We need a mobile stand for the small angled belt conveyors that carry parts out from under our moulding machines and presses. Right now people lift them into place. One person should be able to wheel the stand in loaded (60 N push at most), park it so it stays put, and set the height and incline to suit the machine. Plan on 300 a year, for indoor use on smooth floors with some oil about.

The conveyor weighs up to 80 kg with parts on it, about a third of that on the inclined section. It's 312 mm wide. Fixing is by its 8 mm I-type profile slots (lips 4.5 mm, slot 12.25 mm deep): one in each side of the flat section, and two in the underside of the incline, 278 mm apart. Hold the incline about 750 mm up from the bend. It should set anywhere from 35 to 55 degrees. The side slots must come down to 85 mm above the floor, with 70 mm of level height adjustment, and no steps in either setting.

The front half has to go under a machine with 350 mm of headroom. The machine feet are normally 520 mm apart, and the whole stand must fit that gap whichever way the wheels point. Two older presses have only 420 mm, so the front half must be adjustable to go in there. Keep the stand itself under 20 kg. Loaded, it mustn't tip on a 10 degree side slope. Where the incline's support closes up, leave the 25 mm finger gap of ISO 13854. With the conveyor off, that support should stay where it's put.

# The design

## What the stand has to carry

I design for 90 kg of conveyor and parts, to have something over the 80 kg asked. That is about 600 N on the flat section and 300 N on the incline. With 17.5 kg of stand, the total is 107.5 × 9.81 = 1,055 N. On an uneven floor only three castors may touch, and one of them then carries half, so each leg, clamp and castor must take 527 N.

The incline's support is loaded along its length by more than 300 N, because it leans. I take 820 N at a shallow incline. This is an estimate that depends on where the bend lies, and it must be measured with a conveyor in place. With the prop leaning 47 degrees, 820 × 0.73 = 600 N of it acts lengthwise and comes back through the flat section's fixings.

## Getting the conveyor low and the stand narrow

| Choice | Options | Decision |
|---|---|---|
| Conveyor position | on top of the rails; hung between them | Hung. A 100 mm castor plus a 40 mm rail already makes 140 mm, against the 85 mm wanted |
| Leg setting | pins in holes; friction clamp | Clamp. Pins give steps |
| Incline support | one telescopic tube; two joined at the head | Two. One knob at 5 N m holds an estimated 0.75 kN, less than the load. With a prop screw to carry that, two tubes still steady the head sideways |
| Frame corners | welded; riveted angles | Riveted. Each tube is cut, drilled and coated as a straight length, with no metre-long frame to straighten |

Two 30 x 40 x 2 rails stand with their axes 344 mm apart. Four hangers drop from them and meet the conveyor's sides 312 mm apart. Each carries 150 N. From the flat section's weight alone, the rail's worst moment is at the rear hanger: 189 N × 533 mm − 150 N × 263 mm = 61 N m. Over about 2.2 cm³ at the rivet nut's hole that is 28 MPa.

The legs are 290 mm apart across and 1,088 mm lengthwise. For the older presses the front pair must come closer together, so the front member is a C section with its 10 mm slot facing up. The front sleeves slide along it.

## Four legs from one casting

Each leg is a 25 mm square tube in a sleeve with a 25.4 mm bore, which also stops it turning. An M8 screw at 8 N m gives 8 / (0.2 × 0.008) = 5 kN. It pushes a steel plate against the leg. Two faces at a friction of 0.15 hold 1.5 kN, 2.8 times the load.

The sleeve needs a square bore, a pocket for the plate, a flange and a lug. As a weldment its bore would distort, so it is a gravity die casting in A356. At 1,200 a year, steel cores form the bore and pocket.

The front lugs sit on top of their member, because straps take the underside of those corners. A leg therefore pulls its lug upwards: levering about the lug's end, 527 × 47 / 12 = 2.1 kN on two screws. A 76 mm nut bar spreads this along the 3 mm lips. At the rear the lugs go underneath and the sleeves stand up, which about halves the screw load. The price is that the two pairs of legs have travels 52 mm out of step, so of 129 mm per leg only 77 mm is usable with the frame level.

At least 85 mm of leg must stay in its sleeve. A witness hole appears below the sleeve at that limit, but nothing stops the leg there. Each leg needs a self-locking height screw that ends its travel there and carries the frame while the clamp is open; its room under the 350 mm, and at the rear under the incline, has to be worked out.

## Holding the incline

Between 35 and 55 degrees, a point 750 mm from the bend rises 750 × (0.819 − 0.574) = 184 mm. The prop has 240 mm of stroke, which leaves freedom in where the conveyor sits. Its 30 mm inner tubes slide in 35 x 2 outer tubes with 1 mm of play, and 89 mm of overlap remains at full length. M10 knobs with brass pads clamp them.

Going down, the inner tubes land on the pivot spacers. The head bar then stands 6 + 360 − 335 = 31 mm above the outer tubes. With outer tubes reaching 340 mm above their pivots it would be 26 mm, and the weld bead at the inner tube's top could take up the 1 mm to spare. Going up, M5 screws meet the ends of slots.

Head plates turn on pins in the bar to follow the incline. Each outer tube pivots on an M8 bolt between phenolic washers pressed by disc springs at 2.9 kN. Four washers at a mean radius of 8.1 mm and a friction of 0.3 give 28 N m, against an estimated 19 N m from the bare prop.

## How each piece is made

| Pieces | Material | Process and what it asks |
|---|---|---|
| Rails, cross members | S355 tube | sawn, front member slit, drilled in a jig, powder coated; 11.2 mm holes leave room for coat around the rivet nuts |
| Legs, prop tubes, head bar | S355 tube | sawn, drilled, stop slots milled, zinc plated after welding |
| Sleeves | aluminium A356, T6 | gravity die cast with draft; seat milled, bore broached |
| Hangers, head plates | S235 sheet | laser cut and bent; head plate's bend relieved at both ends |
| Pressure plates | C45 | laser cut, ramps ground |
| Corner angles, straps, hooks | S235 bar and angle | sawn and drilled |
| Bracket webs and cheeks | S355 sheet | laser cut, welded over a gauge block, pivot holes drilled afterwards |
| Nut bars, spacers, jaws | S355 bar and tube; jaws S235 | sawn; nut bars tapped |
| Castor inserts, head bushes | S235 square bar | turned, leaving a square flange to weld |
| Head pins | S355 round bar | turned, with a spigot to weld |

The main bought parts are 75 mm swivel castors rated 60 kg (the rear two with a brake that locks wheel and swivel), knobs, rivet nuts, disc springs, caps, screws and square M8 slot nuts.

## Order of assembly

1. Weld and finish the brackets, legs, outer tubes, head and head plates.
2. Bolt the outer tubes loosely into their brackets and slide these on to the rear member.
3. Rivet the corners, then set the rivet nuts, which would block the rivets' room. Add straps and hangers.
4. Fit each sleeve's thread insert, pressure plate and keeper pin. Slide in the front sleeves and cap the member. Screw on the rear sleeves.
5. Fit the castors to the legs, insert the legs from below and clamp them.
6. Slide in the head, which lines up the brackets. Fit the stop screws, then lock the brackets and set the pivots.
7. Add the knobs, head plates and slot nuts.

## Check against the brief

- **Side slots down to 85 mm:** met, 75 mm.
- **Level adjustment of 70 mm, no steps:** met as drawn, 77 mm. The height screws may take up 7 mm of it at most.
- **Headroom of 350 mm:** met as drawn. The front leg caps are highest, at 318 mm, and the height screws must stay within the 32 mm left above them, however high the frame is set.
- **Gap of 520 mm:** met as drawn, about 466 mm with both brake pedals pointing outwards, where they reach 88 mm from their swivels' axes. The rear castors are ordered with a reach of 110 mm at most, which gives 2 × (145 + 110) = 510 mm. To be measured on the first ones.
- **Gap of 420 mm, front half:** met with each front leg moved in 27 mm. The castors then swing within the 374 mm over the end caps.
- **Mass under 20 kg:** met as drawn, at 17.5 kg. To be weighed again with what is added, which must stay within the 2.5 kg left.
- **Finger gap of 25 mm:** met as drawn, 31 mm under the head bar. The weld bead at the inner tube's top may take up 6 mm of it. To be measured after welding.
- **Profile slots:** met. The screws reach 10.4 and 11.4 mm into the 12.25 mm slot, and those of the head plates lie 2 × (152 − 13) = 278 mm apart.
- **Parked and set by one person:** parking is to be tested. The two rear brakes lock wheel and swivel together. With only the wheels locked, each rear leg could still swing on the 31 mm between its wheel's axle and its swivel's axis. The model leaves out the lock inside the swivel. Setting is missed: height and incline both need a support under the load until the height screws and the prop screw are worked out.
- **Conveyor of 80 kg:** castors met, at 54 kg of their 60 kg. The prop misses it: its hold is an estimated 1.1 times its load with the knobs at 3 N m, and 1.8 times only at 5 N m. To be tested are that hold, the rear corners, which the prop twists with up to 410 × 0.09 = 37 N m each, and the hangers under the 600 N lengthwise. The prop needs a self-locking screw that sets its length, carries the 820 N without the knobs and keeps the finger gap as it closes. Its place beside the two tubes, with 240 mm of stroke, has to be worked out.
- **Incline of 35 to 55 degrees:** to be tested. I estimate that the conveyor clears the rear legs over this whole range only if it is set forward in its side slots. Otherwise it clears them from about 39 degrees, or more with the frame at its lowest. The rear height screws must not stand above these legs. How far forward it must sit, and whether the prop, 6 + 360 + 15 = 381 mm at its shortest, still closes enough for 35 degrees there, has to be worked out.
- **Side slope of 10 degrees:** to be tested. I estimate 17 degrees, less with the front legs moved in.
- **Push of 60 N:** to be tested; estimated under 50 N.
- **Some oil about:** missed by the prop's pivots. At an oiled friction of about 0.1 the leg clamps still hold 1.0 kN against 527 N, but the pivot washers give only 4 × 2,900 × 0.1 × 0.0081 = 9 N m against 19 N m. They need a cover that keeps oil out, or more spring force, which has to be worked out. The braked tyres' grip on an oily floor is to be tested.
- **Bare prop stays put:** to be tested. The washers won't hold a conveyor, which must be supported until all eight slot screws are tight. The prop has no backward stop, and one beyond its 47 degree lean would catch a conveyor too late: with the incline at 45 degrees the prop leans only 30. The fitting instructions must call for a hoist or trestle under the incline until those screws are tight.

Two more weak spots remain. Without the height screws the frame must be supported before a leg clamp is loosened, since a castor's head closes right up to its sleeve. With them, fingers must still be kept out of that gap, and the model has nothing yet that does this. The rear left clamp screw needs a stub-arm key, which must come with the stand and isn't among the model's parts yet.

The model that follows doesn't yet have the height screws, the prop screw or anything to keep fingers out of the gap between castor head and sleeve. Please don't release it without all three: they keep loads and fingers safe.

design.py (build123d, millimetres) builds the pieces and their assembly, and ends with product, the parts list, where each made piece names the folder of its shop programs. Its other words: bodies: what moves as one, the first standing still; joins: how the copies of a body hold; joints: a tree, each at 0 in the pose drawn; stops: copies that meet at the end of a range; rolls: how it runs on the floor; order: each copy with the way it comes from, and how far; show: about six seconds of the product at work; along: threaded on before the wire is fixed; prop: only held or worked on; carries: the load of its use; yearly: how many are made in a year; spec: the ratings, loads, sizes and flows of such a product. Part 1 of 2:

FILE: design.py
"""Mobile base frame for an angled belt conveyor. The prop stands at the rear (+x)."""
from math import asin, atan2, degrees, hypot, radians, tan

from build123d import *


# Holes and fasteners
M5, M6, M8, M10, M12 = 5, 6, 8, 10, 12
PITCH = {M5: 0.8, M6: 1, M8: 1.25, M10: 1.5, M12: 1.25}
THREAD_INSERT_L = 12  # steel, for the clamp screw
CAP_HEAD = {M5: (8.5, 4), M8: (13, 6)}  # head and key of ISO 4762
CLEAR, CLOSE = 9, 8.4  # medium and fine clearance for M8
CSK_HOLE, CSK_D = 10, 17.92  # seat of ISO 10642 M8
WASHER_D, WASHER_T = 16, 1.6
RIVET_D, RIVET_HOLE = 4.8, 5  # the holes are cleared through the stack before riveting
RIVET_HEAD, RIVET_RIM = 10, 0.2  # flush head of ISO 15980
POINT = 0.3  # length of a drill's point, in diameters; it makes the seat for the 120 degree rivet heads
RIVNUT_D, RIVNUT_HEAD, RIVNUT_FOLD, RIVNUT_L = 11, 12, 15, 13  # as set
COAT = 0.2  # room for the powder coat
NUT_W, NUT_T, NUT_LIP = 15, 6, 4.5  # square nuts behind the lips of the conveyor's profile slots I8, 12.25 deep
SCREW_L, SLOT_SCREW_L, CLAMP_L, BOLT_L, SET_L, STOP_L = 25, 16, 16, 65, 10, 6
EDGE_R, LEAD_IN = 2, 1  # corners of sheet pieces, chamfers of turned ones

# Frame of EN 10305-5 tube
WALL, INSIDE_R = 2, 1
TUBE_R = WALL + INSIDE_R
PLUG_PLAY, PLUG_OUT = 1, 3  # a plug's square flange shuts its tube, and the step takes a weld all round
BARB = 0.1  # of the caps, as it lies folded in the tube
RAIL_W, RAIL_H = 30, 40
RAIL_Y, RAIL_Z = 172, 208  # the rails' axes
INNER_X, INNER_Y = 494, RAIL_Y - RAIL_W / 2  # the inside corners
MEMBER_X, OUTER_X = INNER_X + RAIL_W / 2, INNER_X + RAIL_W
END_T = 3
FRONT_L = 2 * (RAIL_Y - END_T) + RAIL_W
FRONT_WALL, SLOT_W = 3, 10  # the front member is a C section, slit from tube
NUT_BAR_W, NUT_BAR_L, NUT_BAR_T = 20, 76, 8
DRAIN_D = 8
ANGLE_LEG, ANGLE_T, ANGLE_H = 50, 4, 35
RIVETS_A, RIVETS_B = [(18, 10), (38, 0)], [(18, 0), (38, 10)]  # from the corner, and above the middle
STRAP_L, STRAP_T, STRAP_PITCH = 60, 6, 33

# Hangers
HANGER_XS = (-274, -11)
HANGER_W, HANGER_T, HANGER_DROP, HANGER_FOOT = 40, 4, 108, 31
HANGER_HOLE = 86  # below the rail
HANGER_FACE = RAIL_W / 2 - HANGER_FOOT  # the face that meets the conveyor, from the rail's axis

# Legs and sleeves
LEG, LEG_L = 25, 214
LEG_GRIP, MARK_D = 85, 5  # least length of leg in its sleeve: a witness hole then appears under it
INSERT_W, INSERT_D, INSERT_L = 22, LEG - 2 * WALL - PLUG_PLAY, 25
SLEEVE_H, SLEEVE_W, SLEEVE_NOSE = 110, 48, 19
FLANGE_X, SEAT_X = 13, 20  # front and back of the flange, from the leg's axis
FLANGE_W, FLANGE_TIP = 80, 60
LUG_X, LUG_T, LUG_PITCH = 47, 9, 54
LUG_Z = SLEEVE_H / 2 - LUG_T
LUG_HOLES = [(SEAT_X + RAIL_W / 2, s * LUG_PITCH / 2, SLEEVE_H / 2) for s in (1, -1)]
LUG_SINK = 0.7  # the screw heads end flush with the drafted face
PAD_H, PAD_Y = 20, 30
DRAFT, CORE_DRAFT = 1.5, 1
BORE, BORE_R = LEG + 0.4, 2
PRESS_W, PRESS_L, PRESS_T = 28, 40, 4  # wider than the bore, so that it can't fall into it
RAMP, RAMP_ANGLE = 2, 20  # lead the leg's end past the pressure plate
KEEPER_D, KEEPER_L, KEEPER_Y, KEEPER_Z = 3, 10, -14.7, 11  # spring pin in the plate's notch
NOTCH_W, NOTCH_L = 4, 6
CHANNEL_W, CHANNEL_END = PRESS_W + 0.4, PRESS_L / 2 + 1  # takes the plate; open at the sleeve's narrow end
CHANNEL_LIP, CHANNEL_FLOOR = LEG / 2 - 0.8, LEG / 2 + PRESS_T + 0.6
LEG_X, LEG_Y = OUTER_X + SEAT_X, RAIL_Y - LUG_PITCH / 2

# Castors
WHEEL_D, WHEEL_W, HUB_D = 75, 25, 52
CASTOR_H, TRAIL, SWIVEL_D, SWIVEL_H = 100, 31, 46, 12
FORK_W, FORK_T, FORK_TOP = 35, 2.5, -15
AXLE = (-TRAIL, 0, WHEEL_D / 2 - CASTOR_H)
PEDAL_PIN, PEDAL_SWING = (-33, 0, -21), 6

# Prop
PROP_Y, PIVOT_X, PIVOT_Z, LEAN = 61, 572, 143, 30
OUTER, OUTER_L, TAIL = 35, 335, 12  # lengths above and below the pivot
INNER = 30  # its thick wall gives it rounder corners
INNER_WALL, INNER_L = 3, 360  # it lands on the spacer with a finger's room under the head bar
KNOB_AT, KNOB_D, KNOB_STUD, KNOB_ANCHOR = 300, 48, 16, 15  # the stud's lengths
PAD_D, PAD_OUT = 7, 1.5  # the stud's brass tip
WELD_NUT, WELD_NUT_T, PILOT_D, PILOT_L = 17, 8, 12.5, 1.1  # DIN 929 M10, and the hole for its centring collar
BAR_AT = 436
INNER_END = BAR_AT - INNER / 2 - INNER_L
STOP_AT, STOP_SLOT = 20, (18, 270)  # stop screw above the inner tube's end, slot in the outer tube's back
VENT_D = 10
SPACER_D, SPACER_HOLE, WELD_SINK = 12, 12.2, 15  # the countersink takes the spacer's weld
FRICTION_D, FRICTION_T = 24, 1
DISC_D, DISC_BORE, DISC_T, DISC_CONE = 16, 8.2, 0.9, 0.1  # DIN 2093 A 16, its cone of 0.35 as it is pressed
NEST = 3  # two nests, back to back, press with 2.9 kN over 0.5 mm
STACK = 2 * (NEST * DISC_T + DISC_CONE)
CLEVIS_H, CLEVIS_RIB, CLEVIS_REACH, CLEVIS_FOOT = 100, 19, 60, 30
CLEVIS_T, WEB_T = 3, 4
WEB_W = OUTER + 2 * (FRICTION_T + COAT)
CLEVIS_W = WEB_W + 2 * CLEVIS_T
CLEVIS_HOLE = (PIVOT_X - OUTER_X, PIVOT_Z - RAIL_Z - RAIL_H / 2)
JAW_W, JAW_L, JAW_T = 10, 22, 8  # reaches under the rear member, against the set screw
HOOK_PLAY = 0.7  # the bracket slides along the rear member until its screw is tight
HOOK_L, HOOK_H, HOOK_W = 60, 40, 40
HOOK_X, HOOK_TOP = -RAIL_W - HOOK_PLAY - ANGLE_T, HOOK_PLAY + ANGLE_T  # from the rear member's back and top
LOCK_X, LOCK_L = -11, 5  # the bracket's set screw

# Head plates
INCLINE = 45
PLATE_Y, PLATE_T, PLATE_L, PLATE_RISE, PLATE_FLANGE = 152, 3, 122, 76, 21
PLATE_R, PLATE_BELOW = 52, 24  # the round end, and how far it reaches below the pivot
RELIEF_L = 20
PLATE_HOLES = [(s * 50.5, PLATE_RISE, 13) for s in (1, -1)]
BUSH_W, BUSH_D, BUSH_L, BUSH_BORE = 28, INNER - 2 * WALL - PLUG_PLAY, 30, 16
COLLAR_D, COLLAR_L, PIN_D = 22, 2, 15.9
SPIGOT_D, SPIGOT_HOLE = 12, 12.2  # locates the pin in its plate
BAR_L = 2 * (PLATE_Y - PLATE_T - COLLAR_L - PLUG_OUT)
GROOVE_D, GROOVE_W = 8, 6.6
SET_Y = PLATE_Y - PLATE_T - COLLAR_L - BUSH_L / 2
SET_HOLE = 7
TIP, TIP_OUT = 3, 1.6  # the set screw's nylon tip brakes the pin, its steel end keeps the pin in

UP = (Align.CENTER, Align.CENTER, Align.MIN)
DOWN = (Align.CENTER, Align.CENTER, Align.MAX)
SIDES = (1, -1)  # left (+y), right


def facing(point, normal):
    return Plane(point, z_dir=normal).location


def sunk(normal, points, d, depth, head=0):
    """Holes into a face: mouth, outward normal, diameter, depth, countersink."""
    return [(point, normal, d, depth, head) for point in points]


def rivet_holes(normal, points):
    return sunk(normal, points, RIVET_HOLE, 3 * WALL)


def rivnut_holes(points):
    return sunk((0, 0, -1), [(x, y, -RAIL_H / 2) for x, y in points], RIVNUT_D + COAT, 4 * WALL, RIVNUT_HEAD + COAT)


def drill(holes):
    for point, normal, d, depth, head in holes:
        with Locations(facing(point, normal)):
            Cylinder(d / 2, depth, align=DOWN, mode=Mode.SUBTRACT)
            with Locations((0, 0, -depth)):
                Cone(0, d / 2, POINT * d, align=DOWN, mode=Mode.SUBTRACT)
            if head:
                Cone(0, head / 2, head / 2, align=DOWN, mode=Mode.SUBTRACT)


def tube(w, h, start, end, plane=Plane.XY, wall=WALL):
    with BuildPart() as length:
        with BuildSketch(plane.offset(start)):
            RectangleRounded(w, h, wall + INSIDE_R)
            RectangleRounded(w - 2 * wall, h - 2 * wall, INSIDE_R, mode=Mode.SUBTRACT)
        extrude(amount=end - start)
    return length.part


RAIL_NUTS = [(x, 0) for x in (STRAP_PITCH - MEMBER_X, *HANGER_XS, MEMBER_X)]
FRONT_NUTS = [(0, s * RAIL_Y) for s in SIDES]
REAR_NUTS = [(0, s * (RAIL_Y - LUG_PITCH)) for s in SIDES]
RAIL_HOLES = {
    s: rivnut_holes(RAIL_NUTS)
    + rivet_holes((0, -s, 0), [(e * (INNER_X - d), -s * RAIL_W / 2, e * z) for e in (1, -1) for d, z in pattern])
    for s, pattern in zip(SIDES, (RIVETS_A, RIVETS_B))}
MEMBER_RIVETS = [(INNER_Y - d, z) for d, z in RIVETS_B] + [(d - INNER_Y, z) for d, z in RIVETS_A]
FRONT_HOLES = (rivnut_holes(FRONT_NUTS) + rivet_holes((1, 0, 0), [(RAIL_W / 2, y, -z) for y, z in MEMBER_RIVETS])
               + sunk((0, 0, -1), [(0, 0, -RAIL_H / 2)], DRAIN_D, 2 * FRONT_WALL))
REAR_HOLES = rivnut_holes(REAR_NUTS) + rivet_holes((-1, 0, 0), [(-RAIL_W / 2, y, z) for y, z in MEMBER_RIVETS])
ANGLE_HOLES = (rivet_holes((0, 1, 0), [(d, ANGLE_T, z) for d, z in RIVETS_A])
               + rivet_holes((1, 0, 0), [(ANGLE_T, d, z) for d, z in RIVETS_B]))
RIVET_SEATS = [(point, normal, RIVET_HEAD, RIVET_RIM, 0) for point, normal, *_ in ANGLE_HOLES]
STRAP_HOLES = (sunk((0, 0, -1), [(0, 0, -STRAP_T)], CSK_HOLE, 2 * STRAP_T, CSK_D)
               + sunk((0, 0, -1), [(STRAP_PITCH, 0, -STRAP_T)], CLEAR, 2 * STRAP_T))
HANGER_HOLES = sunk((0, 0, 1), [(0, 0, 0)], CLEAR, 2 * HANGER_T)
SLEEVE_HOLES = (sunk((0, 0, 1), LUG_HOLES, CLEAR, LUG_T + 4, CSK_D + 2 * LUG_SINK)
                + sunk((1, 0, 0), [(SEAT_X, KEEPER_Y, KEEPER_Z)], KEEPER_D, 7))
CLEVIS_HOLES = sunk((0, 0, 1), [(*CLEVIS_HOLE, CLEVIS_T)], CLOSE, 2 * CLEVIS_T)
LEG_HOLES = sunk((1, 0, 0), [(LEG / 2, 0, LEG_L - LEG_GRIP)], MARK_D, 3 * WALL)
PIVOT_HOLES = [((0, s * OUTER / 2, 0), (0, s, 0), SPACER_HOLE, 4 * WALL, WELD_SINK) for s in SIDES]
KNOB_HOLES = {s: sunk((0, s, 0), [(0, s * OUTER / 2, KNOB_AT)], PILOT_D, 4 * WALL) for s in SIDES}
BAR_HOLES = (sunk((0, 0, -1), [(0, s * PROP_Y, -INNER / 2) for s in SIDES], VENT_D, 3 * WALL)
             + sunk((1, 0, 0), [(INNER / 2, s * SET_Y, 0) for s in SIDES], SET_HOLE, 3 * WALL))
CLAMP_THREAD = sunk((0, -1, 0), [(0, -PAD_Y, 0)], M12, PAD_Y - LEG / 2)
SET_THREAD = sunk((1, 0, 0), [(BUSH_D / 2, 0, 0)], M6, 8)
HOOK_THREAD = sunk((0, 0, 1), [(LOCK_X, 0, HOOK_TOP)], M5, 2 * ANGLE_T)
STOP_THREAD = sunk((1, 0, 0), [(INNER / 2, 0, STOP_AT - INNER_L)], M5, 2 * INNER_WALL)
CASTOR_THREAD = sunk((0, 0, -1), [(0, 0, 0)], M10, INSERT_L + 3)
NUT_BAR_THREADS = sunk((0, 0, 1), [(0, y, 0) for _, y, _ in LUG_HOLES], M8, NUT_BAR_T + 3)


# Made pieces
def make_left_rail():
    with BuildPart() as rail:
        add(tube(RAIL_W, RAIL_H, -INNER_X, OUTER_X, Plane.YZ))
        drill(RAIL_HOLES[1])
    return rail.part


def make_right_rail():
    with BuildPart() as rail:
        add(tube(RAIL_W, RAIL_H, -INNER_X, OUTER_X, Plane.YZ))
        drill(RAIL_HOLES[-1])
    return rail.part


def make_front_member():
    with BuildPart() as member:
        add(tube(RAIL_W, RAIL_H, -FRONT_L / 2, FRONT_L / 2, Plane.XZ, FRONT_WALL))
        Box(SLOT_W, FRONT_L, RAIL_H, align=UP, mode=Mode.SUBTRACT)
        drill(FRONT_HOLES)
    return member.part


def make_rear_member():
    with BuildPart() as member:
        add(tube(RAIL_W, RAIL_H, -INNER_Y, INNER_Y, Plane.XZ))
        drill(REAR_HOLES)
    return member.part


def make_nut_bar():
    with BuildPart() as bar:
        Box(NUT_BAR_W, NUT_BAR_L, NUT_BAR_T, align=DOWN)
        drill(NUT_BAR_THREADS)
    return bar.part


def make_corner_angle():
    with BuildPart() as angle:
        with BuildSketch():
            Rectangle(ANGLE_LEG, ANGLE_T, align=Align.MIN)
            Rectangle(ANGLE_T, ANGLE_LEG, align=Align.MIN)
        extrude(amount=ANGLE_H / 2, both=True)
        drill(RIVET_SEATS + ANGLE_HOLES)
    return angle.part


def make_corner_strap():
    with BuildPart() as strap:
        with Locations(((STRAP_L - RAIL_W) / 2, 0)):
            Box(STRAP_L, RAIL_W, STRAP_T, align=DOWN)
        drill(STRAP_HOLES)
    return strap.part


def make_hanger():
    with BuildPart() as hanger:
        with BuildSketch(Plane.YZ) as section:
            with Locations((HANGER_FACE, 0)):
                Rectangle(HANGER_FOOT, HANGER_T, align=(Align.MIN, Align.MAX))
                Rectangle(HANGER_T, HANGER_DROP, align=(Align.MIN, Align.MAX))
            fillet(section.vertices().sort_by_distance((HANGER_FACE + HANGER_T, -HANGER_T))[0], HANGER_T)
            fillet(section.vertices().sort_by_distance((HANGER_FACE, 0))[0], 2 * HANGER_T)
        extrude(amount=HANGER_W / 2, both=True)
        with Locations(facing((0, HANGER_FACE, -HANGER_HOLE), (0, 1, 0))):
            Hole(CLEAR / 2)
        drill(HANGER_HOLES)
    return hanger.part


def make_sleeve_casting(stock=0):
    """The outside as cast, parted at the flange's front; stock lies on the two faces that seat on the frame."""
    parting = Plane.YZ.offset(FLANGE_X)
    with BuildPart() as casting:
        with BuildSketch(parting):
            Polygon((-FLANGE_TIP / 2, -SLEEVE_H / 2), (FLANGE_TIP / 2, -SLEEVE_H / 2),
                    (FLANGE_W / 2, SLEEVE_H / 2), (-FLANGE_W / 2, SLEEVE_H / 2), align=None)
        extrude(amount=LUG_X - FLANGE_X, taper=DRAFT)
        with BuildSketch(Plane.XZ) as seat:
            Polygon((SEAT_X + stock, -SLEEVE_H), (LUG_X, -SLEEVE_H), (LUG_X, LUG_Z - stock),
                    (SEAT_X + stock, LUG_Z - 2 * stock), align=None)
            if stock:
                fillet(seat.vertices().sort_by_distance((SEAT_X, LUG_Z))[0], 3)
        extrude(amount=FLANGE_W, both=True, mode=Mode.SUBTRACT)
        with BuildSketch(parting):
            Rectangle(SLEEVE_W, SLEEVE_H)
        extrude(amount=-FLANGE_X - SLEEVE_NOSE, taper=DRAFT)
        with BuildSketch(parting):  # pad for the clamp screw
            with Locations((-PAD_Y / 2, 0)):
                Rectangle(PAD_Y, PAD_H)
        extrude(amount=-FLANGE_X - SLEEVE_NOSE, taper=DRAFT)
        roots = [e for e in casting.edges() if e.center().X < FLANGE_X + 1 and e.is_interior]
        fillet(roots, 2.5)
        fillet(casting.edges().group_by(Axis.X)[-1].sort_by(SortBy.LENGTH)[:2], 3)
        fillet(casting.edges().filter_by(Axis.Z).group_by(Axis.X)[0], 1.5)
    return casting.part


def make_sleeve_channel():
    """With the leg's bore it forms a T-slot, whose lips keep the pressure plate."""
    with BuildPart() as channel:
        with BuildSketch(Plane.XY.offset(CHANNEL_END)):
            with Locations((0, -CHANNEL_LIP)):
                RectangleRounded(CHANNEL_W, CHANNEL_FLOOR - CHANNEL_LIP, INSIDE_R, align=(Align.CENTER, Align.MAX))
        extrude(amount=-CHANNEL_END - SLEEVE_H / 2, taper=-CORE_DRAFT)
    return channel.part


def make_sleeve():
    with BuildPart() as sleeve:
        add(make_sleeve_casting())
        add(make_sleeve_channel(), mode=Mode.SUBTRACT)
        with BuildSketch():
            RectangleRounded(BORE, BORE, BORE_R)
        extrude(amount=SLEEVE_H, both=True, mode=Mode.SUBTRACT)
        drill(SLEEVE_HOLES + CLAMP_THREAD)
    return sleeve.part


def pressure_blank():
    with BuildSketch() as blank:
        Rectangle(PRESS_W, PRESS_L)
        with Locations((PRESS_W / 2, KEEPER_Z)):
            SlotOverall(2 * NOTCH_L, NOTCH_W, mode=Mode.SUBTRACT)
    return blank.sketch


def make_pressure_plate():
    with BuildPart() as plate:
        extrude(pressure_blank(), amount=PRESS_T)
        face = plate.faces().sort_by(Axis.Z)[0]
        ends = face.edges().sort_by(Axis.Y)
        chamfer([ends[0], ends[-1]], RAMP / tan(radians(RAMP_ANGLE)), RAMP, reference=face)
    return plate.part


def make_leg():
    with BuildPart() as leg:
        add(tube(LEG, LEG, PLUG_OUT, LEG_L))
        drill(LEG_HOLES)
    return leg.part


def make_castor_insert():
    with BuildPart() as insert:
        Box(INSERT_W, INSERT_W, PLUG_OUT, align=UP)
        Cylinder(INSERT_D / 2, INSERT_L, align=UP)
        chamfer(insert.edges().sort_by(Axis.Z)[-1], LEAD_IN)
        drill(CASTOR_THREAD)
    return insert.part


def make_hook():
    with BuildPart() as hook:
        with BuildSketch(Plane.XZ):
            with Locations((HOOK_X, HOOK_TOP)):
                Rectangle(HOOK_L, ANGLE_T, align=(Align.MIN, Align.MAX))
                Rectangle(ANGLE_T, HOOK_H, align=(Align.MIN, Align.MAX))
        extrude(amount=HOOK_W / 2, both=True)
        drill(HOOK_THREAD)
    return hook.part


def clevis_cheek():
    """Outline of a cheek, from the rear member's back and top."""
    with BuildSketch() as cheek:
        with Locations((0, -CLEVIS_H)):
            Rectangle(CLEVIS_RIB, CLEVIS_H + HOOK_PLAY, align=Align.MIN)
            Rectangle(CLEVIS_REACH, CLEVIS_FOOT, align=Align.MIN)
        fillet(cheek.vertices().sort_by_distance((CLEVIS_RIB, CLEVIS_FOOT - CLEVIS_H))[0], CLEVIS_T)
        fillet(cheek.vertices().group_by(Axis.X)[-1], EDGE_R)
    return cheek.sketch


def make_clevis_cheek():
    with BuildPart() as cheek:
        extrude(clevis_cheek(), amount=CLEVIS_T)
        drill(CLEVIS_HOLES)
    return cheek.part


def make_clevis_web():
    with BuildPart() as web:
        Box(CLEVIS_H + HOOK_PLAY, WEB_W, WEB_T, align=Align.MIN)
    return web.part


def make_jaw():
    with BuildPart() as jaw:
        Box(JAW_W, JAW_L, JAW_T)
    return jaw.part


def make_spacer():
    with BuildPart() as spacer:
        Cylinder(SPACER_D / 2, OUTER)
        Hole(CLOSE / 2)
    return spacer.part


def outer_tube(side):
    with BuildPart() as outer:
        add(tube(OUTER, OUTER, -TAIL, OUTER_L))
        with BuildSketch(Plane.YZ):
            with Locations((0, sum(STOP_SLOT) / 2)):
                SlotOverall(STOP_SLOT[1] - STOP_SLOT[0], SLOT_W, rotation=90)
        extrude(amount=OUTER, mode=Mode.SUBTRACT)
        drill(PIVOT_HOLES + KNOB_HOLES[side])
    return outer.part


def make_left_outer_tube():
    return outer_tube(1)


def make_right_outer_tube():
    return outer_tube(-1)


def make_inner_tube():
    with BuildPart() as inner:
        add(tube(INNER, INNER, -INNER_L, 0, wall=INNER_WALL))
        drill(STOP_THREAD)
    return inner.part


def make_head_bar():
    with BuildPart() as bar:
        add(tube(INNER, INNER, -BAR_L / 2, BAR_L / 2, Plane.XZ))
        drill(BAR_HOLES)
    return bar.part


def make_head_bush():
    with BuildPart() as bush:
        Cylinder(BUSH_D / 2, BUSH_L)
        chamfer(bush.edges().sort_by(Axis.Z)[-1], LEAD_IN)
        with Locations((0, 0, -BUSH_L / 2)):
            Box(BUSH_W, BUSH_W, PLUG_OUT, align=UP)
        Hole(BUSH_BORE / 2)
        drill(SET_THREAD)
    return bush.part


def make_head_pin():
    with BuildPart() as pin:
        Cylinder(SPIGOT_D / 2, COLLAR_L + PLATE_T, align=DOWN)
        Cylinder(COLLAR_D / 2, COLLAR_L, align=DOWN)
        Cylinder(PIN_D / 2, BUSH_L, align=UP)
        chamfer(pin.edges().sort_by(Axis.Z)[-1], LEAD_IN)
        with BuildSketch(Plane.XY.offset(BUSH_L / 2)):  # groove for the set screw
            Circle(PIN_D)
            Circle(GROOVE_D / 2, mode=Mode.SUBTRACT)
        extrude(amount=GROOVE_W / 2, both=True, mode=Mode.SUBTRACT)
    return pin.part


def plate_cheek():
    """Outline of the head plate below its bend; the pivot is the origin."""
    with BuildSketch() as cheek:
        with BuildLine():
            corner, centre = Vector(PLATE_L / 2, PLATE_RISE - 2 * PLATE_T), Vector(0, PLATE_R - PLATE_BELOW)
            reach = corner - centre
            touch = centre + reach.normalized().rotate(Axis.Z, degrees(asin(PLATE_R / reach.length)) - 90) * PLATE_R
            Polyline(touch, corner, (-corner.X, corner.Y), (-touch.X, touch.Y))
            ThreePointArc((-touch.X, touch.Y), (0, -PLATE_BELOW), touch)
        make_face()
        fillet(cheek.vertices().group_by(Axis.Y)[-1], EDGE_R)
        Circle(SPIGOT_HOLE / 2, mode=Mode.SUBTRACT)
    return cheek.sketch


def make_head_plate():
    bend_y = PLATE_RISE - 2 * PLATE_T
    with BuildPart() as plate:
        extrude(plate_cheek(), amount=PLATE_T)
        with BuildSketch(Plane.YZ):  # the bend is relieved at both ends, beside the screws
            with Locations((bend_y, 2 * PLATE_T)):
                Circle(2 * PLATE_T)
                Circle(PLATE_T, mode=Mode.SUBTRACT)
                Rectangle(2 * PLATE_T, 2 * PLATE_T, align=(Align.MIN, Align.MAX), mode=Mode.INTERSECT)
        extrude(amount=PLATE_L / 2 - RELIEF_L, both=True)
        with BuildSketch(Plane.XZ.offset(-PLATE_RISE)):
            with Locations((0, 2 * PLATE_T)):
                RectangleRounded(PLATE_L, PLATE_FLANGE - 2 * PLATE_T, EDGE_R, align=(Align.CENTER, Align.MIN))
            with Locations([(x, z) for x, _, z in PLATE_HOLES]):
                Circle(CLOSE / 2, mode=Mode.SUBTRACT)
        extrude(amount=PLATE_T)
    return plate.part


# Bought pieces
def hexagon(flats, start, end):
    with BuildPart() as prism:
        with BuildSketch(Plane.XY.offset(start)):
            RegularPolygon(flats / 2, 6, major_radius=False)
        extrude(amount=end - start)
    return prism.part


def make_cap_screw(length, d=M8):
    head, key = CAP_HEAD[d]
    with BuildPart() as screw:
        Cylinder(head / 2, d, align=UP)
        Cylinder(d / 2, length, align=DOWN)
        chamfer([screw.edges().sort_by(Axis.Z)[k] for k in (0, -1)], 0.6)
        add(hexagon(key, 0.45 * d, d), mode=Mode.SUBTRACT)
    return screw.part


def make_bracket_screw():
    with BuildPart() as screw:
        Cylinder(M5 / 2, LOCK_L, align=DOWN)
        chamfer(screw.edges().sort_by(Axis.Z)[0], 0.6)
        add(hexagon(2.5, -2, 0), mode=Mode.SUBTRACT)
    return screw.part


def make_countersunk_screw():
    with BuildPart() as screw:
        Cone(0, CSK_D / 2, CSK_D / 2, align=DOWN)
        Cylinder(M8 / 2, SCREW_L, align=DOWN)
        add(hexagon(5, -3.5, 0), mode=Mode.SUBTRACT)
    return screw.part


def make_set_screw():
    with BuildPart() as screw:
        with Locations((0, 0, TIP_OUT)):
            Cylinder(M6 / 2, SET_L - TIP_OUT, align=UP)
        chamfer(screw.edges().filter_by(GeomType.CIRCLE), 0.6)
        Cylinder(TIP / 2, TIP, align=UP, mode=Mode.SUBTRACT)
        add(hexagon(3, SET_L - 3.5, SET_L), mode=Mode.SUBTRACT)
    return screw.part


def make_set_screw_tip():
    with BuildPart() as tip:
        Cylinder(TIP / 2, TIP, align=UP)
        chamfer(tip.edges().sort_by(Axis.Z)[0], 0.08 * TIP)
    return tip.part


def make_ring(bore, outside, thickness):
    with BuildPart() as ring:
        Cylinder(outside / 2, thickness, align=UP)
        Hole(bore / 2)
    return ring.part


def make_disc_spring():
    with BuildPart() as disc:
        with BuildSketch(Plane.XZ):
            Polygon((DISC_D / 2, 0), (DISC_D / 2, DISC_T), (DISC_BORE / 2, DISC_T + DISC_CONE), (DISC_BORE / 2, DISC_CONE),
                    align=None)
        revolve(axis=Axis.Z)
    return disc.part


def make_spring_pin():
    with BuildPart() as pin:
        Cylinder(KEEPER_D / 2, KEEPER_L, align=DOWN)
        chamfer(pin.edges().filter_by(GeomType.CIRCLE), 0.3)
        Hole(0.3 * KEEPER_D)
        Box(0.36, KEEPER_D, KEEPER_L, align=(Align.CENTER, Align.MAX, Align.MAX), mode=Mode.SUBTRACT)
    return pin.part


def make_lock_nut():
    with BuildPart() as nut:
        add(hexagon(13, 0, 6.8))
        Cylinder(6, 9.2, align=UP)
        Hole(M8 / 2)
    return nut.part


def make_weld_nut():
    with BuildPart() as nut:
        add(hexagon(WELD_NUT, 0, WELD_NUT_T))
        Cylinder(PILOT_D / 2 - 0.05, PILOT_L, align=DOWN)
        Hole(M10 / 2)
    return nut.part


def make_slot_nut():
    with BuildPart() as nut:
        Box(NUT_W, NUT_W, NUT_T, align=UP)
        chamfer(nut.edges().group_by(Axis.Z)[-1].filter_by(Axis.X), LEAD_IN)
        Hole(M8 / 2)
    return nut.part


def make_rivet_nut(wall=WALL):
    with BuildPart() as nut:
        Cone(0, RIVNUT_HEAD / 2, RIVNUT_HEAD / 2, align=DOWN)
        Cylinder(RIVNUT_D / 2, RIVNUT_L, align=DOWN)
        with Locations((0, 0, -wall)):
            Cylinder(RIVNUT_FOLD / 2, 2, align=DOWN)  # the neck, folded behind the wall
        CounterBoreHole(M8 / 2, CLEAR / 2, RIVNUT_L - M8)
    return nut.part


def make_blind_rivet(wall=WALL):
    with BuildPart() as rivet:
        with Locations((0, 0, -ANGLE_T - wall)):
            Cone(2.6, 3.5, 4, align=DOWN)  # the set end
        Cylinder(RIVET_HEAD / 2, RIVET_RIM, align=DOWN)
        with Locations((0, 0, -RIVET_RIM)):
            Cone(0, RIVET_HEAD / 2, POINT * RIVET_HEAD, align=DOWN)
        Cylinder(RIVET_D / 2, ANGLE_T + wall, align=DOWN)
        CounterSinkHole(1.5, 2.4, counter_sink_angle=40)
    return rivet.part


def make_leg_cap():
    with BuildPart() as cap:
        with BuildSketch():
            RectangleRounded(LEG, LEG, TUBE_R)
        extrude(amount=4)
        fillet(cap.edges().group_by(Axis.Z)[-1], 0.8)
        Box(18.6, 18.6, 13, align=DOWN)
        with BuildSketch(*[Plane.XY.offset(-3 * k) for k in (1, 2, 3, 4)]):
            RectangleRounded(LEG - 2 * WALL + BARB, LEG - 2 * WALL + BARB, INSIDE_R)
        extrude(amount=1)
        Box(15.4, 15.4, 13, align=DOWN, mode=Mode.SUBTRACT)
    return cap.part


def make_end_cap():
    width, height = RAIL_W - 2 * FRONT_WALL, RAIL_H - 2 * FRONT_WALL
    with BuildPart() as cap:
        with BuildSketch():
            RectangleRounded(RAIL_W, RAIL_H, TUBE_R)
        extrude(amount=END_T)
        fillet(cap.edges().group_by(Axis.Z)[-1], 0.8)
        Box(width - 0.8, height - 0.8, 13, align=DOWN)
        with BuildSketch(*[Plane.XY.offset(-3 * k) for k in (1, 2, 3, 4)]):
            RectangleRounded(width + BARB, height + BARB, INSIDE_R)
        extrude(amount=1)
        Box(NUT_BAR_W + 0.4, RAIL_H, 13, align=DOWN, mode=Mode.SUBTRACT)  # two tongues pass the nuts
    return cap.part


def make_knob():
    with BuildPart() as knob:
        with BuildSketch(Plane.XZ) as half:
            with BuildLine():
                Polyline((0, 27), (0, 0), (10, 0), (11, 14), (KNOB_D / 2, 16), (KNOB_D / 2, 24))
                TangentArc((0, 27), (KNOB_D / 2, 24), tangent=(1, 0))
            make_face()
            fillet(half.vertices().filter_by(lambda v: v.X > 0), 2.5)
        revolve(axis=Axis.Z)
        with Locations((0, 0, 11)), PolarLocations(KNOB_D / 2 - 4, 6):
            Sphere(7, mode=Mode.SUBTRACT)  # finger hollows under the rim
        Cylinder(M10 / 2, KNOB_ANCHOR, align=UP, mode=Mode.SUBTRACT)
    return knob.part


def make_knob_stud():
    with BuildPart() as stud:
        Cylinder(M10 / 2, KNOB_ANCHOR, align=UP)
        Cylinder(M10 / 2, KNOB_STUD - PAD_OUT, align=DOWN)
        chamfer(stud.edges().sort_by(Axis.Z)[0], 0.6)
        add(make_knob_pad(), mode=Mode.SUBTRACT)
    return stud.part


def make_knob_pad():
    with BuildPart() as pad:
        with Locations((0, 0, -KNOB_STUD)):
            Cylinder(PAD_D / 2, PAD_OUT, align=UP)
            Cylinder(PAD_D / 4, 3 * PAD_OUT, align=UP)
    return pad.part


def make_castor_head():
    with BuildPart() as head:
        Cylinder(SWIVEL_D / 2, SWIVEL_H, align=DOWN)
        fillet(head.edges().sort_by(Axis.Z)[-1], 5)
        Cylinder(M10 / 2, INSERT_L, align=UP)
        Cylinder(6, 19, align=DOWN)
        with Locations((0, 0, FORK_TOP - FORK_T - 0.2)):
            Cylinder(8.5, 2, align=DOWN)  # the king pin's riveted end
    return head.part


def make_castor_fork(braked=False):
    with BuildPart() as fork:
        with BuildSketch(Plane.XY.offset(FORK_TOP)) as plan:
            Circle(SWIVEL_D / 2)
            Rectangle(50, FORK_W, align=(Align.MAX, Align.CENTER))
            fillet(plan.vertices().group_by(Axis.X)[1], 15)
        extrude(amount=-WHEEL_D)
        offset(amount=-FORK_T, openings=[fork.faces().sort_by(a)[0] for a in (Axis.X, Axis.Z)], kind=Kind.INTERSECTION)
        with BuildSketch(Plane.XZ) as side:
            Polygon((-38, FORK_TOP), (-42, -88), (SWIVEL_D / 2 + 1, -24), (SWIVEL_D / 2 + 1, FORK_TOP), align=None)
            fillet(side.vertices().sort_by(Axis.Y)[0], 10)
        extrude(amount=SWIVEL_D, both=True, mode=Mode.INTERSECT)
        with Locations((0, 0, FORK_TOP)):
            Cylinder(SWIVEL_D / 2, -FORK_TOP - SWIVEL_H - 0.2, align=UP)
        Hole(6.1)
        with Locations(Pos(AXLE) * Rot(90, 0, 0), Pos(AXLE) * Rot(-90, 0, 0)):
            Cylinder(M8 / 2, FORK_W / 2, align=UP)
            add(hexagon(11, FORK_W / 2, FORK_W / 2 + 4.5))
            with Locations((0, 0, FORK_W / 2)):
                Cylinder(8.5, 1, align=UP)  # flange of the axle's bolt and nut
        if braked:
            with Locations(Pos(PEDAL_PIN) * Rot(90, 0, 0)):
                Cylinder(2, FORK_W + 5)
    return fork.part


def make_brake_pedal():
    with BuildPart() as pedal:
        with BuildSketch(Plane.XZ):
            with BuildLine():
                Polyline((-73, -18), (-70, -23), (-46, -28), (-26, -28), (-26, -11))
                ThreePointArc((-26, -11), (-50, -11.5), (-73, -18))
            make_face()
        extrude(amount=FORK_W / 2 + 2, both=True)
        with Locations((0, 0, -2)):
            add(scale(pedal.part, (1, 0.91, 1), about=(0, 0, 0), mode=Mode.PRIVATE), mode=Mode.SUBTRACT)
        with Locations((-54, 0, -12)):
            Box(14, 16, 10, mode=Mode.SUBTRACT)
        with BuildSketch(Plane.XZ):  # tread
            Polygon((-70, -16.8), (-76, -16), (-85, -10), (-86, -12), (-77, -18), (-70, -18.8), align=None)
        extrude(amount=FORK_W / 2, both=True)
        with BuildSketch(Plane.XZ):  # brake blade
            Polygon((-63, -15), (-65, -16), (-62, -30), (-68, -41), (-66, -42), (-59.7, -30.5), align=None)
        extrude(amount=5, both=True)
        with Locations(Pos(PEDAL_PIN) * Rot(90, 0, 0)):
            Hole(2.1)
    return pedal.part


def make_castor_wheel():
    with BuildPart() as wheel:
        Cylinder(HUB_D / 2, WHEEL_W)
        fillet(wheel.edges().filter_by(GeomType.CIRCLE), 1.5)
        Cylinder(9, FORK_W - 2 * FORK_T - 0.4)
        Hole(M8 / 2 + 0.1)
    return wheel.part


def make_castor_tyre():
    with BuildPart() as tyre:
        Cylinder(WHEEL_D / 2, WHEEL_W - 1)
        fillet(tyre.edges().filter_by(GeomType.CIRCLE), 9)
        Hole(HUB_D / 2)
    return tyre.part


# Places. Pairs run left, right; sets of four run front left, front right, rear left, rear right.
FRAME = Pos(0, 0, RAIL_Z)
OVER = Rot(0, 180, 0)
OUTWARD = {1: Rot(0, 0, 0), -1: Rot(0, 0, 180)}
RAILS = [FRAME * Pos(0, s * RAIL_Y) for s in SIDES]
FRONT, REAR = FRAME * Pos(-MEMBER_X, 0), FRAME * Pos(MEMBER_X, 0)
UNDER = Pos(0, 0, -RAIL_H / 2)
CORNERS = [FRAME * end * Pos(INNER_X, s * INNER_Y) * Rot(0, 0, 135 + 45 * s) for end in (OVER, Pos()) for s in SIDES]
STRAPS = [FRONT * UNDER * Pos(nut) for nut in FRONT_NUTS]
HANGERS = [rail * UNDER * Pos(x, 0) * OUTWARD[s] for x in HANGER_XS for s, rail in zip(SIDES, RAILS)]
SLEEVES = [FRAME * end * Pos(-LEG_X, s * LEG_Y, RAIL_H / 2 - LUG_Z) for end in (Pos(), OVER) for s in SIDES]
CLAMPS = [sleeve * Rot(90, 0, 0) for sleeve in SLEEVES]
LEGS = [Pos(x, s * LEG_Y, CASTOR_H) for x in (-LEG_X, LEG_X) for s in SIDES]
WHEELS = [leg * Pos(AXLE) * Rot(90, 0, 0) for leg in LEGS]
BRACKETS = [FRAME * Pos(OUTER_X, s * PROP_Y, RAIL_H / 2) for s in SIDES]
WEBS = [place * Pos(0, -WEB_W / 2, HOOK_PLAY) * Rot(0, 90, 0) for place in BRACKETS]
CHEEKS = [place * Pos(0, y) * Rot(90, 0, 0) for y in (CLEVIS_W / 2, -WEB_W / 2) for place in BRACKETS]
PROP = Pos(PIVOT_X, 0, PIVOT_Z) * Rot(0, LEAN, 0)
TUBES = [PROP * Pos(0, s * PROP_Y) for s in SIDES]
PIVOTS = [place * Rot(-90 * s, 0, 0) for place, s in zip(TUBES, SIDES)]
KNOBS = [place * Pos(0, 0, KNOB_AT) * Rot(-90 * s, 0, 0) for place, s in zip(TUBES, SIDES)]
BAR = PROP * Pos(0, 0, BAR_AT)
SET_SCREWS = [BAR * Pos(GROOVE_D / 2, s * SET_Y) * Rot(0, 90, 0) for s in SIDES]
PLATES = [BAR * Rot(0, -LEAN - INCLINE, 0) * OUTWARD[s] * Pos(0, PLATE_Y) * Rot(90, 0, 0) for s in SIDES]
FIXINGS = ([(place * Pos(0, HANGER_FACE, -HANGER_HOLE) * Rot(90, 0, 0), HANGER_T) for place in HANGERS]
           + [(place * Pos(hole) * Rot(-90, 0, 0), PLATE_T) for place in PLATES for hole in PLATE_HOLES])
SLOT_SEATS = [place * OVER * Pos(0, 0, t) for place, t in FIXINGS]
FRAME_SEATS = ([place * OVER * Pos(0, 0, HANGER_T) for place in HANGERS]
               + [place * Pos(STRAP_PITCH, 0, -STRAP_T) * OVER for place in STRAPS])
SUNK_SEATS = ([place * Pos(hole) * Pos(0, 0, -LUG_SINK) for place in SLEEVES for hole in LUG_HOLES]
              + [place * Pos(0, 0, -STRAP_T) * OVER for place in STRAPS])
NUT_BARS = [FRONT * Pos(0, s * LEG_Y, RAIL_H / 2 - FRONT_WALL) for s in SIDES]
KEEPERS = [place * Pos(SEAT_X, KEEPER_Y, KEEPER_Z) * Rot(0, 90, 0) for place in SLEEVES]
STOP_SCREWS = [place * Pos(INNER / 2, 0, INNER_END + STOP_AT) * Rot(0, 90, 0) for place in TUBES]
NESTS = ([Pos(0, 0, k * DISC_T) for k in range(NEST)]
         + [Pos(0, 0, STACK - k * DISC_T) * OVER for k in reversed(range(NEST))])
DISCS = [place * Pos(0, 0, CLEVIS_W / 2 + WASHER_T) * disc for disc in NESTS for place in PIVOTS]
RIVET_NUTS = [place * UNDER * Pos(nut) * OVER for place, nuts in
              zip((*RAILS, REAR), (RAIL_NUTS, RAIL_NUTS, REAR_NUTS)) for nut in nuts]
RIVETS = sorted((place * facing(*hole[:2]) for place in CORNERS for hole in ANGLE_HOLES), key=lambda p: p.position.X)


def copies(piece, places, z=0):
    return [place * Pos(0, 0, z) * piece for place in places]

if __name__ == "__main__":
    assembly = Compound(children=[
        RAILS[0] * make_left_rail(),  # Left rail-1
        RAILS[1] * make_right_rail(),  # Right rail-1
        FRONT * make_front_member(),  # Front member-1
        REAR * make_rear_member(),  # Rear member-1
        *copies(make_end_cap(), [FRONT * Rot(-90 * s, 0, 0) for s in SIDES], FRONT_L / 2),  # End cap
        *copies(make_corner_angle(), CORNERS),  # Corner angle
        *copies(make_corner_strap(), STRAPS),  # Corner strap
        *copies(make_blind_rivet(FRONT_WALL), RIVETS[:4]),  # Front blind rivet
        *copies(make_blind_rivet(), RIVETS[4:]),  # Blind rivet
        *copies(make_rivet_nut(FRONT_WALL), [place * OVER for place in STRAPS]),  # Front rivet nut
        *copies(make_rivet_nut(), RIVET_NUTS),  # Rivet nut
        *copies(make_nut_bar(), NUT_BARS),  # Nut bar
        *copies(make_hanger(), HANGERS),  # Hanger
        *copies(make_ring(CLOSE, WASHER_D, WASHER_T), SLOT_SEATS + FRAME_SEATS),  # Washer
        *copies(make_cap_screw(SCREW_L), FRAME_SEATS, WASHER_T),  # Frame screw
        *copies(make_cap_screw(SLOT_SCREW_L), SLOT_SEATS, WASHER_T),  # Slot screw
        *copies(make_slot_nut(), [place for place, _ in FIXINGS], NUT_LIP + COAT),  # Slot nut
        *copies(make_sleeve(), SLEEVES),  # Sleeve
        *copies(make_countersunk_screw(), SUNK_SEATS),  # Countersunk screw
        *copies(make_pressure_plate(), CLAMPS, LEG / 2),  # Pressure plate
        *copies(make_spring_pin(), KEEPERS),  # Spring pin
        *copies(make_ring(M8, M12, THREAD_INSERT_L), CLAMPS, PAD_Y - THREAD_INSERT_L - 0.5),  # Thread insert
        *copies(make_cap_screw(CLAMP_L), CLAMPS, LEG / 2 + PRESS_T + CLAMP_L),  # Clamp screw
        *copies(make_leg(), LEGS),  # Leg
        *copies(make_leg_cap(), LEGS, LEG_L),  # Leg cap
        *copies(make_castor_insert(), LEGS),  # Castor insert
        *copies(make_castor_head(), LEGS[:2]),  # Castor head
        *copies(make_castor_fork(), LEGS[:2]),  # Castor fork
        *copies(make_castor_wheel(), WHEELS[:2]),  # Castor wheel
        *copies(make_castor_tyre(), WHEELS[:2]),  # Castor tyre
        *copies(make_castor_head(), LEGS[2:]),  # Brake castor head
        *copies(make_castor_fork(braked=True), LEGS[2:]),  # Brake castor fork
        *copies(make_castor_wheel(), WHEELS[2:]),  # Brake castor wheel
        *copies(make_castor_tyre(), WHEELS[2:]),  # Brake castor tyre
        *copies(make_brake_pedal(), LEGS[2:]),  # Brake castor pedal
        *copies(make_hook(), BRACKETS),  # Hook
        *copies(make_bracket_screw(), [place * Pos(LOCK_X, 0) for place in BRACKETS], LOCK_L),  # Bracket screw
        *copies(make_clevis_web(), WEBS),  # Clevis web
        *copies(make_clevis_cheek(), CHEEKS),  # Clevis cheek
        *copies(make_jaw(), [place * Pos(-JAW_W / 2, 0) for place in BRACKETS], -RAIL_H - JAW_T / 2),  # Jaw
        *copies(make_cap_screw(BOLT_L), [place * OVER for place in PIVOTS], CLEVIS_W / 2),  # Pivot bolt
        *copies(make_ring(CLOSE, FRICTION_D, FRICTION_T), PIVOTS + [p * OVER for p in PIVOTS], OUTER / 2),  # Friction washer
        *copies(make_spacer(), PIVOTS),  # Spacer
        *copies(make_ring(CLOSE, WASHER_D, WASHER_T), PIVOTS, CLEVIS_W / 2),  # Washer
        *copies(make_disc_spring(), DISCS),  # Disc spring
        *copies(make_ring(CLOSE, WASHER_D, WASHER_T), PIVOTS, CLEVIS_W / 2 + WASHER_T + STACK),  # Washer
        *copies(make_lock_nut(), PIVOTS, CLEVIS_W / 2 + 2 * WASHER_T + STACK),  # Lock nut
        TUBES[0] * make_left_outer_tube(),  # Left outer tube-1
        TUBES[1] * make_right_outer_tube(),  # Right outer tube-1
        *copies(make_weld_nut(), KNOBS, OUTER / 2),  # Weld nut
        *copies(make_knob(), KNOBS, INNER / 2 + KNOB_STUD),  # Knob
        *copies(make_knob_stud(), KNOBS, INNER / 2 + KNOB_STUD),  # Knob stud
        *copies(make_knob_pad(), KNOBS, INNER / 2 + KNOB_STUD),  # Knob pad
        *copies(make_inner_tube(), TUBES, BAR_AT - INNER / 2),  # Inner tube
        *copies(make_cap_screw(STOP_L, M5), STOP_SCREWS),  # Stop screw
        BAR * make_head_bar(),  # Head bar-1
        *copies(make_head_bush(), [BAR * Rot(90 * s, 0, 0) for s in SIDES], -SET_Y),  # Head bush
        *copies(make_set_screw(), SET_SCREWS),  # Set screw
        *copies(make_set_screw_tip(), SET_SCREWS),  # Set screw tip
        *copies(make_head_plate(), PLATES),  # Head plate
        *copies(make_head_pin(), PLATES, PLATE_T + COLLAR_L),  # Head pin
    ])


def named(piece, *numbers):
    return [f"{piece}-{n}" for n in numbers]


def castor(n, *parts):
    """Copies of the castor under leg n; the rear two have brakes."""
    return [f"Castor {part}-{n}" if n < 3 else f"Brake castor {part}-{n - 2}" for part in parts]


def way(place, sign=1):
    return list(Plane(place).z_dir * sign)


def put(names, direction, travel=40):
    return {"put": names if isinstance(names, list) else [names], "from": direction, "travel": travel}


def group(name, first, *steps):
    return {"group": name, "steps": [{"put": [first]}, *steps]}


def clamp_group(n, *steps):
    return group(f"sleeve {n}", f"Sleeve-{n}", put(f"Thread insert-{n}", [0, -1, 0]),
                 put(f"Pressure plate-{n}", way(SLEEVES[n - 1], -1), SLEEVE_H),
                 put(f"Spring pin-{n}", way(KEEPERS[n - 1])), *steps)


def joint(name, kind, on, place, **more):
    return {"name": name, "type": kind, "on": on, "moves": name, "at": list(place.position), "axis": way(place), **more}


def made(folder, finish, material="mild steel S235", **more):
    return {"folder": folder, "material": material, "finish": finish, **more}


def bought(name, grams, material="mild steel", finish="zinc steel", **more):
    return {"bought": name, "material": material, "finish": finish, "grams": grams, **more}


def thread(d, start, end, male=False):
    return [{"male": male, "d": d, "pitch": PITCH[d], "from": [0, 0, start], "to": [0, 0, end]}]


BLACK, ZINC = "#2e2e2e paint", "zinc steel"
S355 = "structural steel S355"  # as tube it is E355
CASTOR = "swivel castor 75 x 25, M10 x 25, 60 kg"
BRAKE_CASTOR = "swivel castor 75 x 25, M10 x 25, brake on wheel and swivel, pedal reach 110 at most, 60 kg"
KNOB, SET_SCREW = "mushroom knob 48, M10x16 stud with brass pad", "set screw with nylon tip M6 x 10, socket 3"
RIVET_NUT = bought("blind rivet nut M8, small countersunk head, sheet 1-3.5, steel, knurled", 5,
                   threads=thread(M8, M8 - RIVNUT_L, -RIVNUT_L), set=True)
RIVET = bought("blind rivet 4.8 x 12, countersunk, steel, grip 6 to 8", 1.5,
               finish="blackened steel", set=True)  # without the mandrel's stub
TWO, FOUR = (1, 2), (1, 2, 3, 4)
OUTERS = {1: "Left outer tube-1", 2: "Right outer tube-1"}
ABOVE, BELOW = [0, 0, 1], [0, 0, -1]
LIP = (CLEVIS_HOLE[0] - HOOK_X - HOOK_L, HOOK_TOP - CLEVIS_HOLE[1])  # the hook's lip stops the prop just past upright
UPRIGHT = degrees(asin(OUTER / 2 / hypot(*LIP)) - atan2(*LIP)) - LEAN
RETRACTED, EXTENDED = SPACER_D / 2 - INNER_END, STOP_SLOT[1] - CAP_HEAD[M5][0] / 2 - STOP_AT - INNER_END
LEG_UP = [sleeve.position.Z - SLEEVE_H / 2 - CASTOR_H - 0.1 for sleeve in SLEEVES]  # less the sleeve's coat
LEG_TRAVEL = LEG_L - LEG_GRIP  # up to the witness hole, and beyond it a leg pulls right out; the frame is level over 77 of it
LAID_DOWN = 73  # without a conveyor the prop can be pushed back until its head lies on the floor
PROP_LOAD = 820

product = {
    "name": "Mobile base frame for an angled belt conveyor",
    "yearly": 300,
    "pieces": {
        "Left rail": made("left_rail", BLACK, S355),
        "Right rail": made("right_rail", BLACK, S355),
        "Front member": made("front_member", BLACK, S355),
        "Rear member": made("rear_member", BLACK, S355),
        "Nut bar": made("nut_bar", ZINC, S355),
        "Corner angle": made("corner_angle", BLACK),
        "Corner strap": made("corner_strap", "#555555 paint"),
        "Hanger": made("hanger", BLACK),
        "Sleeve": made("sleeve", BLACK, "aluminium A356"),  # sent out for T6 before machining
        "Pressure plate": made("pressure_plate", ZINC, "steel C45"),
        "Leg": made("leg", ZINC, S355),
        "Castor insert": made("castor_insert", ZINC),
        "Hook": made("hook", BLACK),
        "Clevis web": made("clevis_web", BLACK, S355),
        "Clevis cheek": made("clevis_cheek", BLACK, S355),
        "Jaw": made("jaw", BLACK),
        "Spacer": made("spacer", ZINC, S355),
        "Left outer tube": made("left_outer_tube", ZINC, S355),  # cold drawn, so the bore has no bead
        "Right outer tube": made("right_outer_tube", ZINC, S355),
        "Inner tube": made("inner_tube", ZINC, S355),
        "Head bar": made("head_bar", ZINC, S355),
        "Head bush": made("head_bush", ZINC),
        "Head plate": made("head_plate", BLACK),
        "Head pin": made("head_pin", BLACK, S355),  # greased
        "Washer": {"bought": "ISO7089 M8"},
        "Frame screw": {"bought": "ISO4762 M8x25", "finish": ZINC},  # with thread locker
        "Clamp screw": {"bought": "ISO4762 M8x16", "finish": ZINC},  # 8 N m
        "Slot screw": {"bought": "ISO4762 M8x16", "finish": ZINC},  # tightened on the conveyor's lips, with thread locker
        "Pivot bolt": {"bought": "ISO4762 M8x65", "finish": ZINC},
        "Stop screw": {"bought": "ISO4762 M5x6", "finish": ZINC},
        "Bracket screw": {"bought": "ISO4026 M5x5", "finish": "black steel"},  # 1 N m: it only keeps the bracket's place
        "Countersunk screw": {"bought": "ISO10642 M8x25", "finish": ZINC},  # with thread locker
        "Lock nut": {"bought": "ISO7040 M8"},  # run up until the disc springs lie flat, then back by one flat
        # Set screws, stop screws and castor stems also take thread locker
        "Set screw": bought(SET_SCREW, 1.19, "steel, 45H", "black steel", threads=thread(M6, TIP_OUT, SET_L, male=True)),
        "Set screw tip": bought(SET_SCREW, 0.024, "pa66", "white nylon"),
        "Friction washer": bought("friction washer 8.4 x 24 x 1", 0.55, "phenolic laminate", "#3a2c22 plastic"),
        "Disc spring": bought("disc spring DIN 2093 A, 16 x 8.2 x 0.9, 1010 N", 1.05, "spring steel 51CrV4",
                              "phosphated, dark grey"),
        "Slot nut": bought("square profile nut 15 x 15 x 6, M8, slot 8", 8, threads=thread(M8, 0, NUT_T)),
        "Weld nut": bought("hexagon weld nut DIN 929 M10", 10, threads=thread(M10, -PILOT_L, WELD_NUT_T)),
        "Thread insert": bought("key-locking thread insert M8 in M12 x 1.25, 12 long", 5.5,
                                threads=thread(M8, 0, THREAD_INSERT_L) + thread(M12, 0, THREAD_INSERT_L, male=True)),
        "Spring pin": bought("slotted spring pin ISO 8752 3 x 10, heavy duty, 6.32 kN", 0.33, "spring steel",
                             "oiled spring steel", flexible=True),
        "Rivet nut": RIVET_NUT,
        "Front rivet nut": RIVET_NUT,
        "Blind rivet": RIVET,
        "Front blind rivet": RIVET,
        "End cap": bought("end cap for C section 40 x 30 x 3", 4.6, "polyethylene", "black plastic"),
        "Leg cap": bought("tube end plug or cap, plug for tube 25 x 25 x 1-2.5", 3.7, "polyethylene", "black plastic"),
        "Knob": bought(KNOB, 20, "PP", "black plastic"),
        "Knob stud": bought(KNOB, 19, threads=thread(M10, 0, PAD_OUT - KNOB_STUD, male=True)),
        "Knob pad": bought(KNOB, 0.7, "brass", "brass"),
        **{f"{kind} {part}": entry for kind, unit in (("Castor", CASTOR), ("Brake castor", BRAKE_CASTOR))
           for part, entry in {"head": bought(unit, 63, threads=thread(M10, 0, INSERT_L, male=True)),
                               "fork": bought(unit, 118),
                               "wheel": bought(unit, 50, "PP", "#c8cac7 plastic"),
                               "tyre": bought(unit, 50, "rubber", "#666664 plastic")}.items()},
        "Brake castor pedal": bought(BRAKE_CASTOR, 40),
    },
    "bodies": {
        "frame": ["Left rail-1"],
        **{f"clamp {n}": [f"Clamp screw-{n}"] for n in FOUR},
        **{f"leg {n}": [f"Leg-{n}", f"Leg cap-{n}", f"Castor insert-{n}", *castor(n, "head")] for n in FOUR},
        **{f"swivel {n}": castor(n, "fork") for n in FOUR},
        **{f"wheel {n}": castor(n, "wheel", "tyre") for n in FOUR},
        **{f"brake {n}": castor(n, "pedal") for n in (3, 4)},
        # Each outer tube has its own bolt, and the head makes the two swing as one
        "prop": [*OUTERS.values(), *named("Weld nut", *TWO), *named("Spacer", *TWO)],
        **{f"knob {n}": [f"Knob-{n}", f"Knob stud-{n}", f"Knob pad-{n}"] for n in TWO},
        "head": ["Head bar-1"]
        + [f"{piece}-{n}" for piece in ("Inner tube", "Stop screw", "Head bush", "Set screw", "Set screw tip") for n in TWO],
        **{f"plate {n}": [f"Head plate-{n}", f"Head pin-{n}"]
           + [f"{piece}-{2 * n + k}" for piece in ("Slot screw", "Washer", "Slot nut") for k in (3, 4)] for n in TWO},
    },
    "joins": [  # the beads are not drawn
        *[[f"{piece}-{n}", f"Clevis web-{n}", "weld"] for piece in ("Hook", "Jaw") for n in TWO],  # MIG
        *[[f"{piece}-{n}", f"Clevis cheek-{n + k}", "weld"]  # MIG, from inside, over a gauge block
          for piece in ("Hook", "Clevis web") for n in TWO for k in (0, 2)],
        *[[f"Castor insert-{n}", f"Leg-{n}", "weld"] for n in FOUR],  # TIG fillet all round
        *[[f"Spacer-{n}", OUTERS[n], "weld"] for n in TWO],  # TIG, dressed flush
        *[[f"Weld nut-{n}", OUTERS[n], "weld"] for n in TWO],  # TIG all round, before plating
        *[[f"{piece}-{n}", "Head bar-1", "weld"] for piece in ("Inner tube", "Head bush") for n in TWO],  # TIG, in a jig
        *[[f"Head pin-{n}", f"Head plate-{n}", "weld"] for n in TWO],  # TIG round the spigot's end, dressed flush
        *[[f"Leg cap-{n}", f"Leg-{n}", "press"] for n in FOUR],
        *[[f"End cap-{n}", "Front member-1", "press"] for n in TWO],
        *[[f"Spring pin-{n}", f"Sleeve-{n}", "press"] for n in FOUR],
        # A pulling tool folds each rivet nut's neck behind the wall
        *[[f"Rivet nut-{n}", f"{host}-1", "stake"] for n, host in
          enumerate(4 * ["Left rail"] + 4 * ["Right rail"] + 2 * ["Rear member"], 1)],
        *[[f"Front rivet nut-{n}", "Front member-1", "stake"] for n in TWO],
    ],
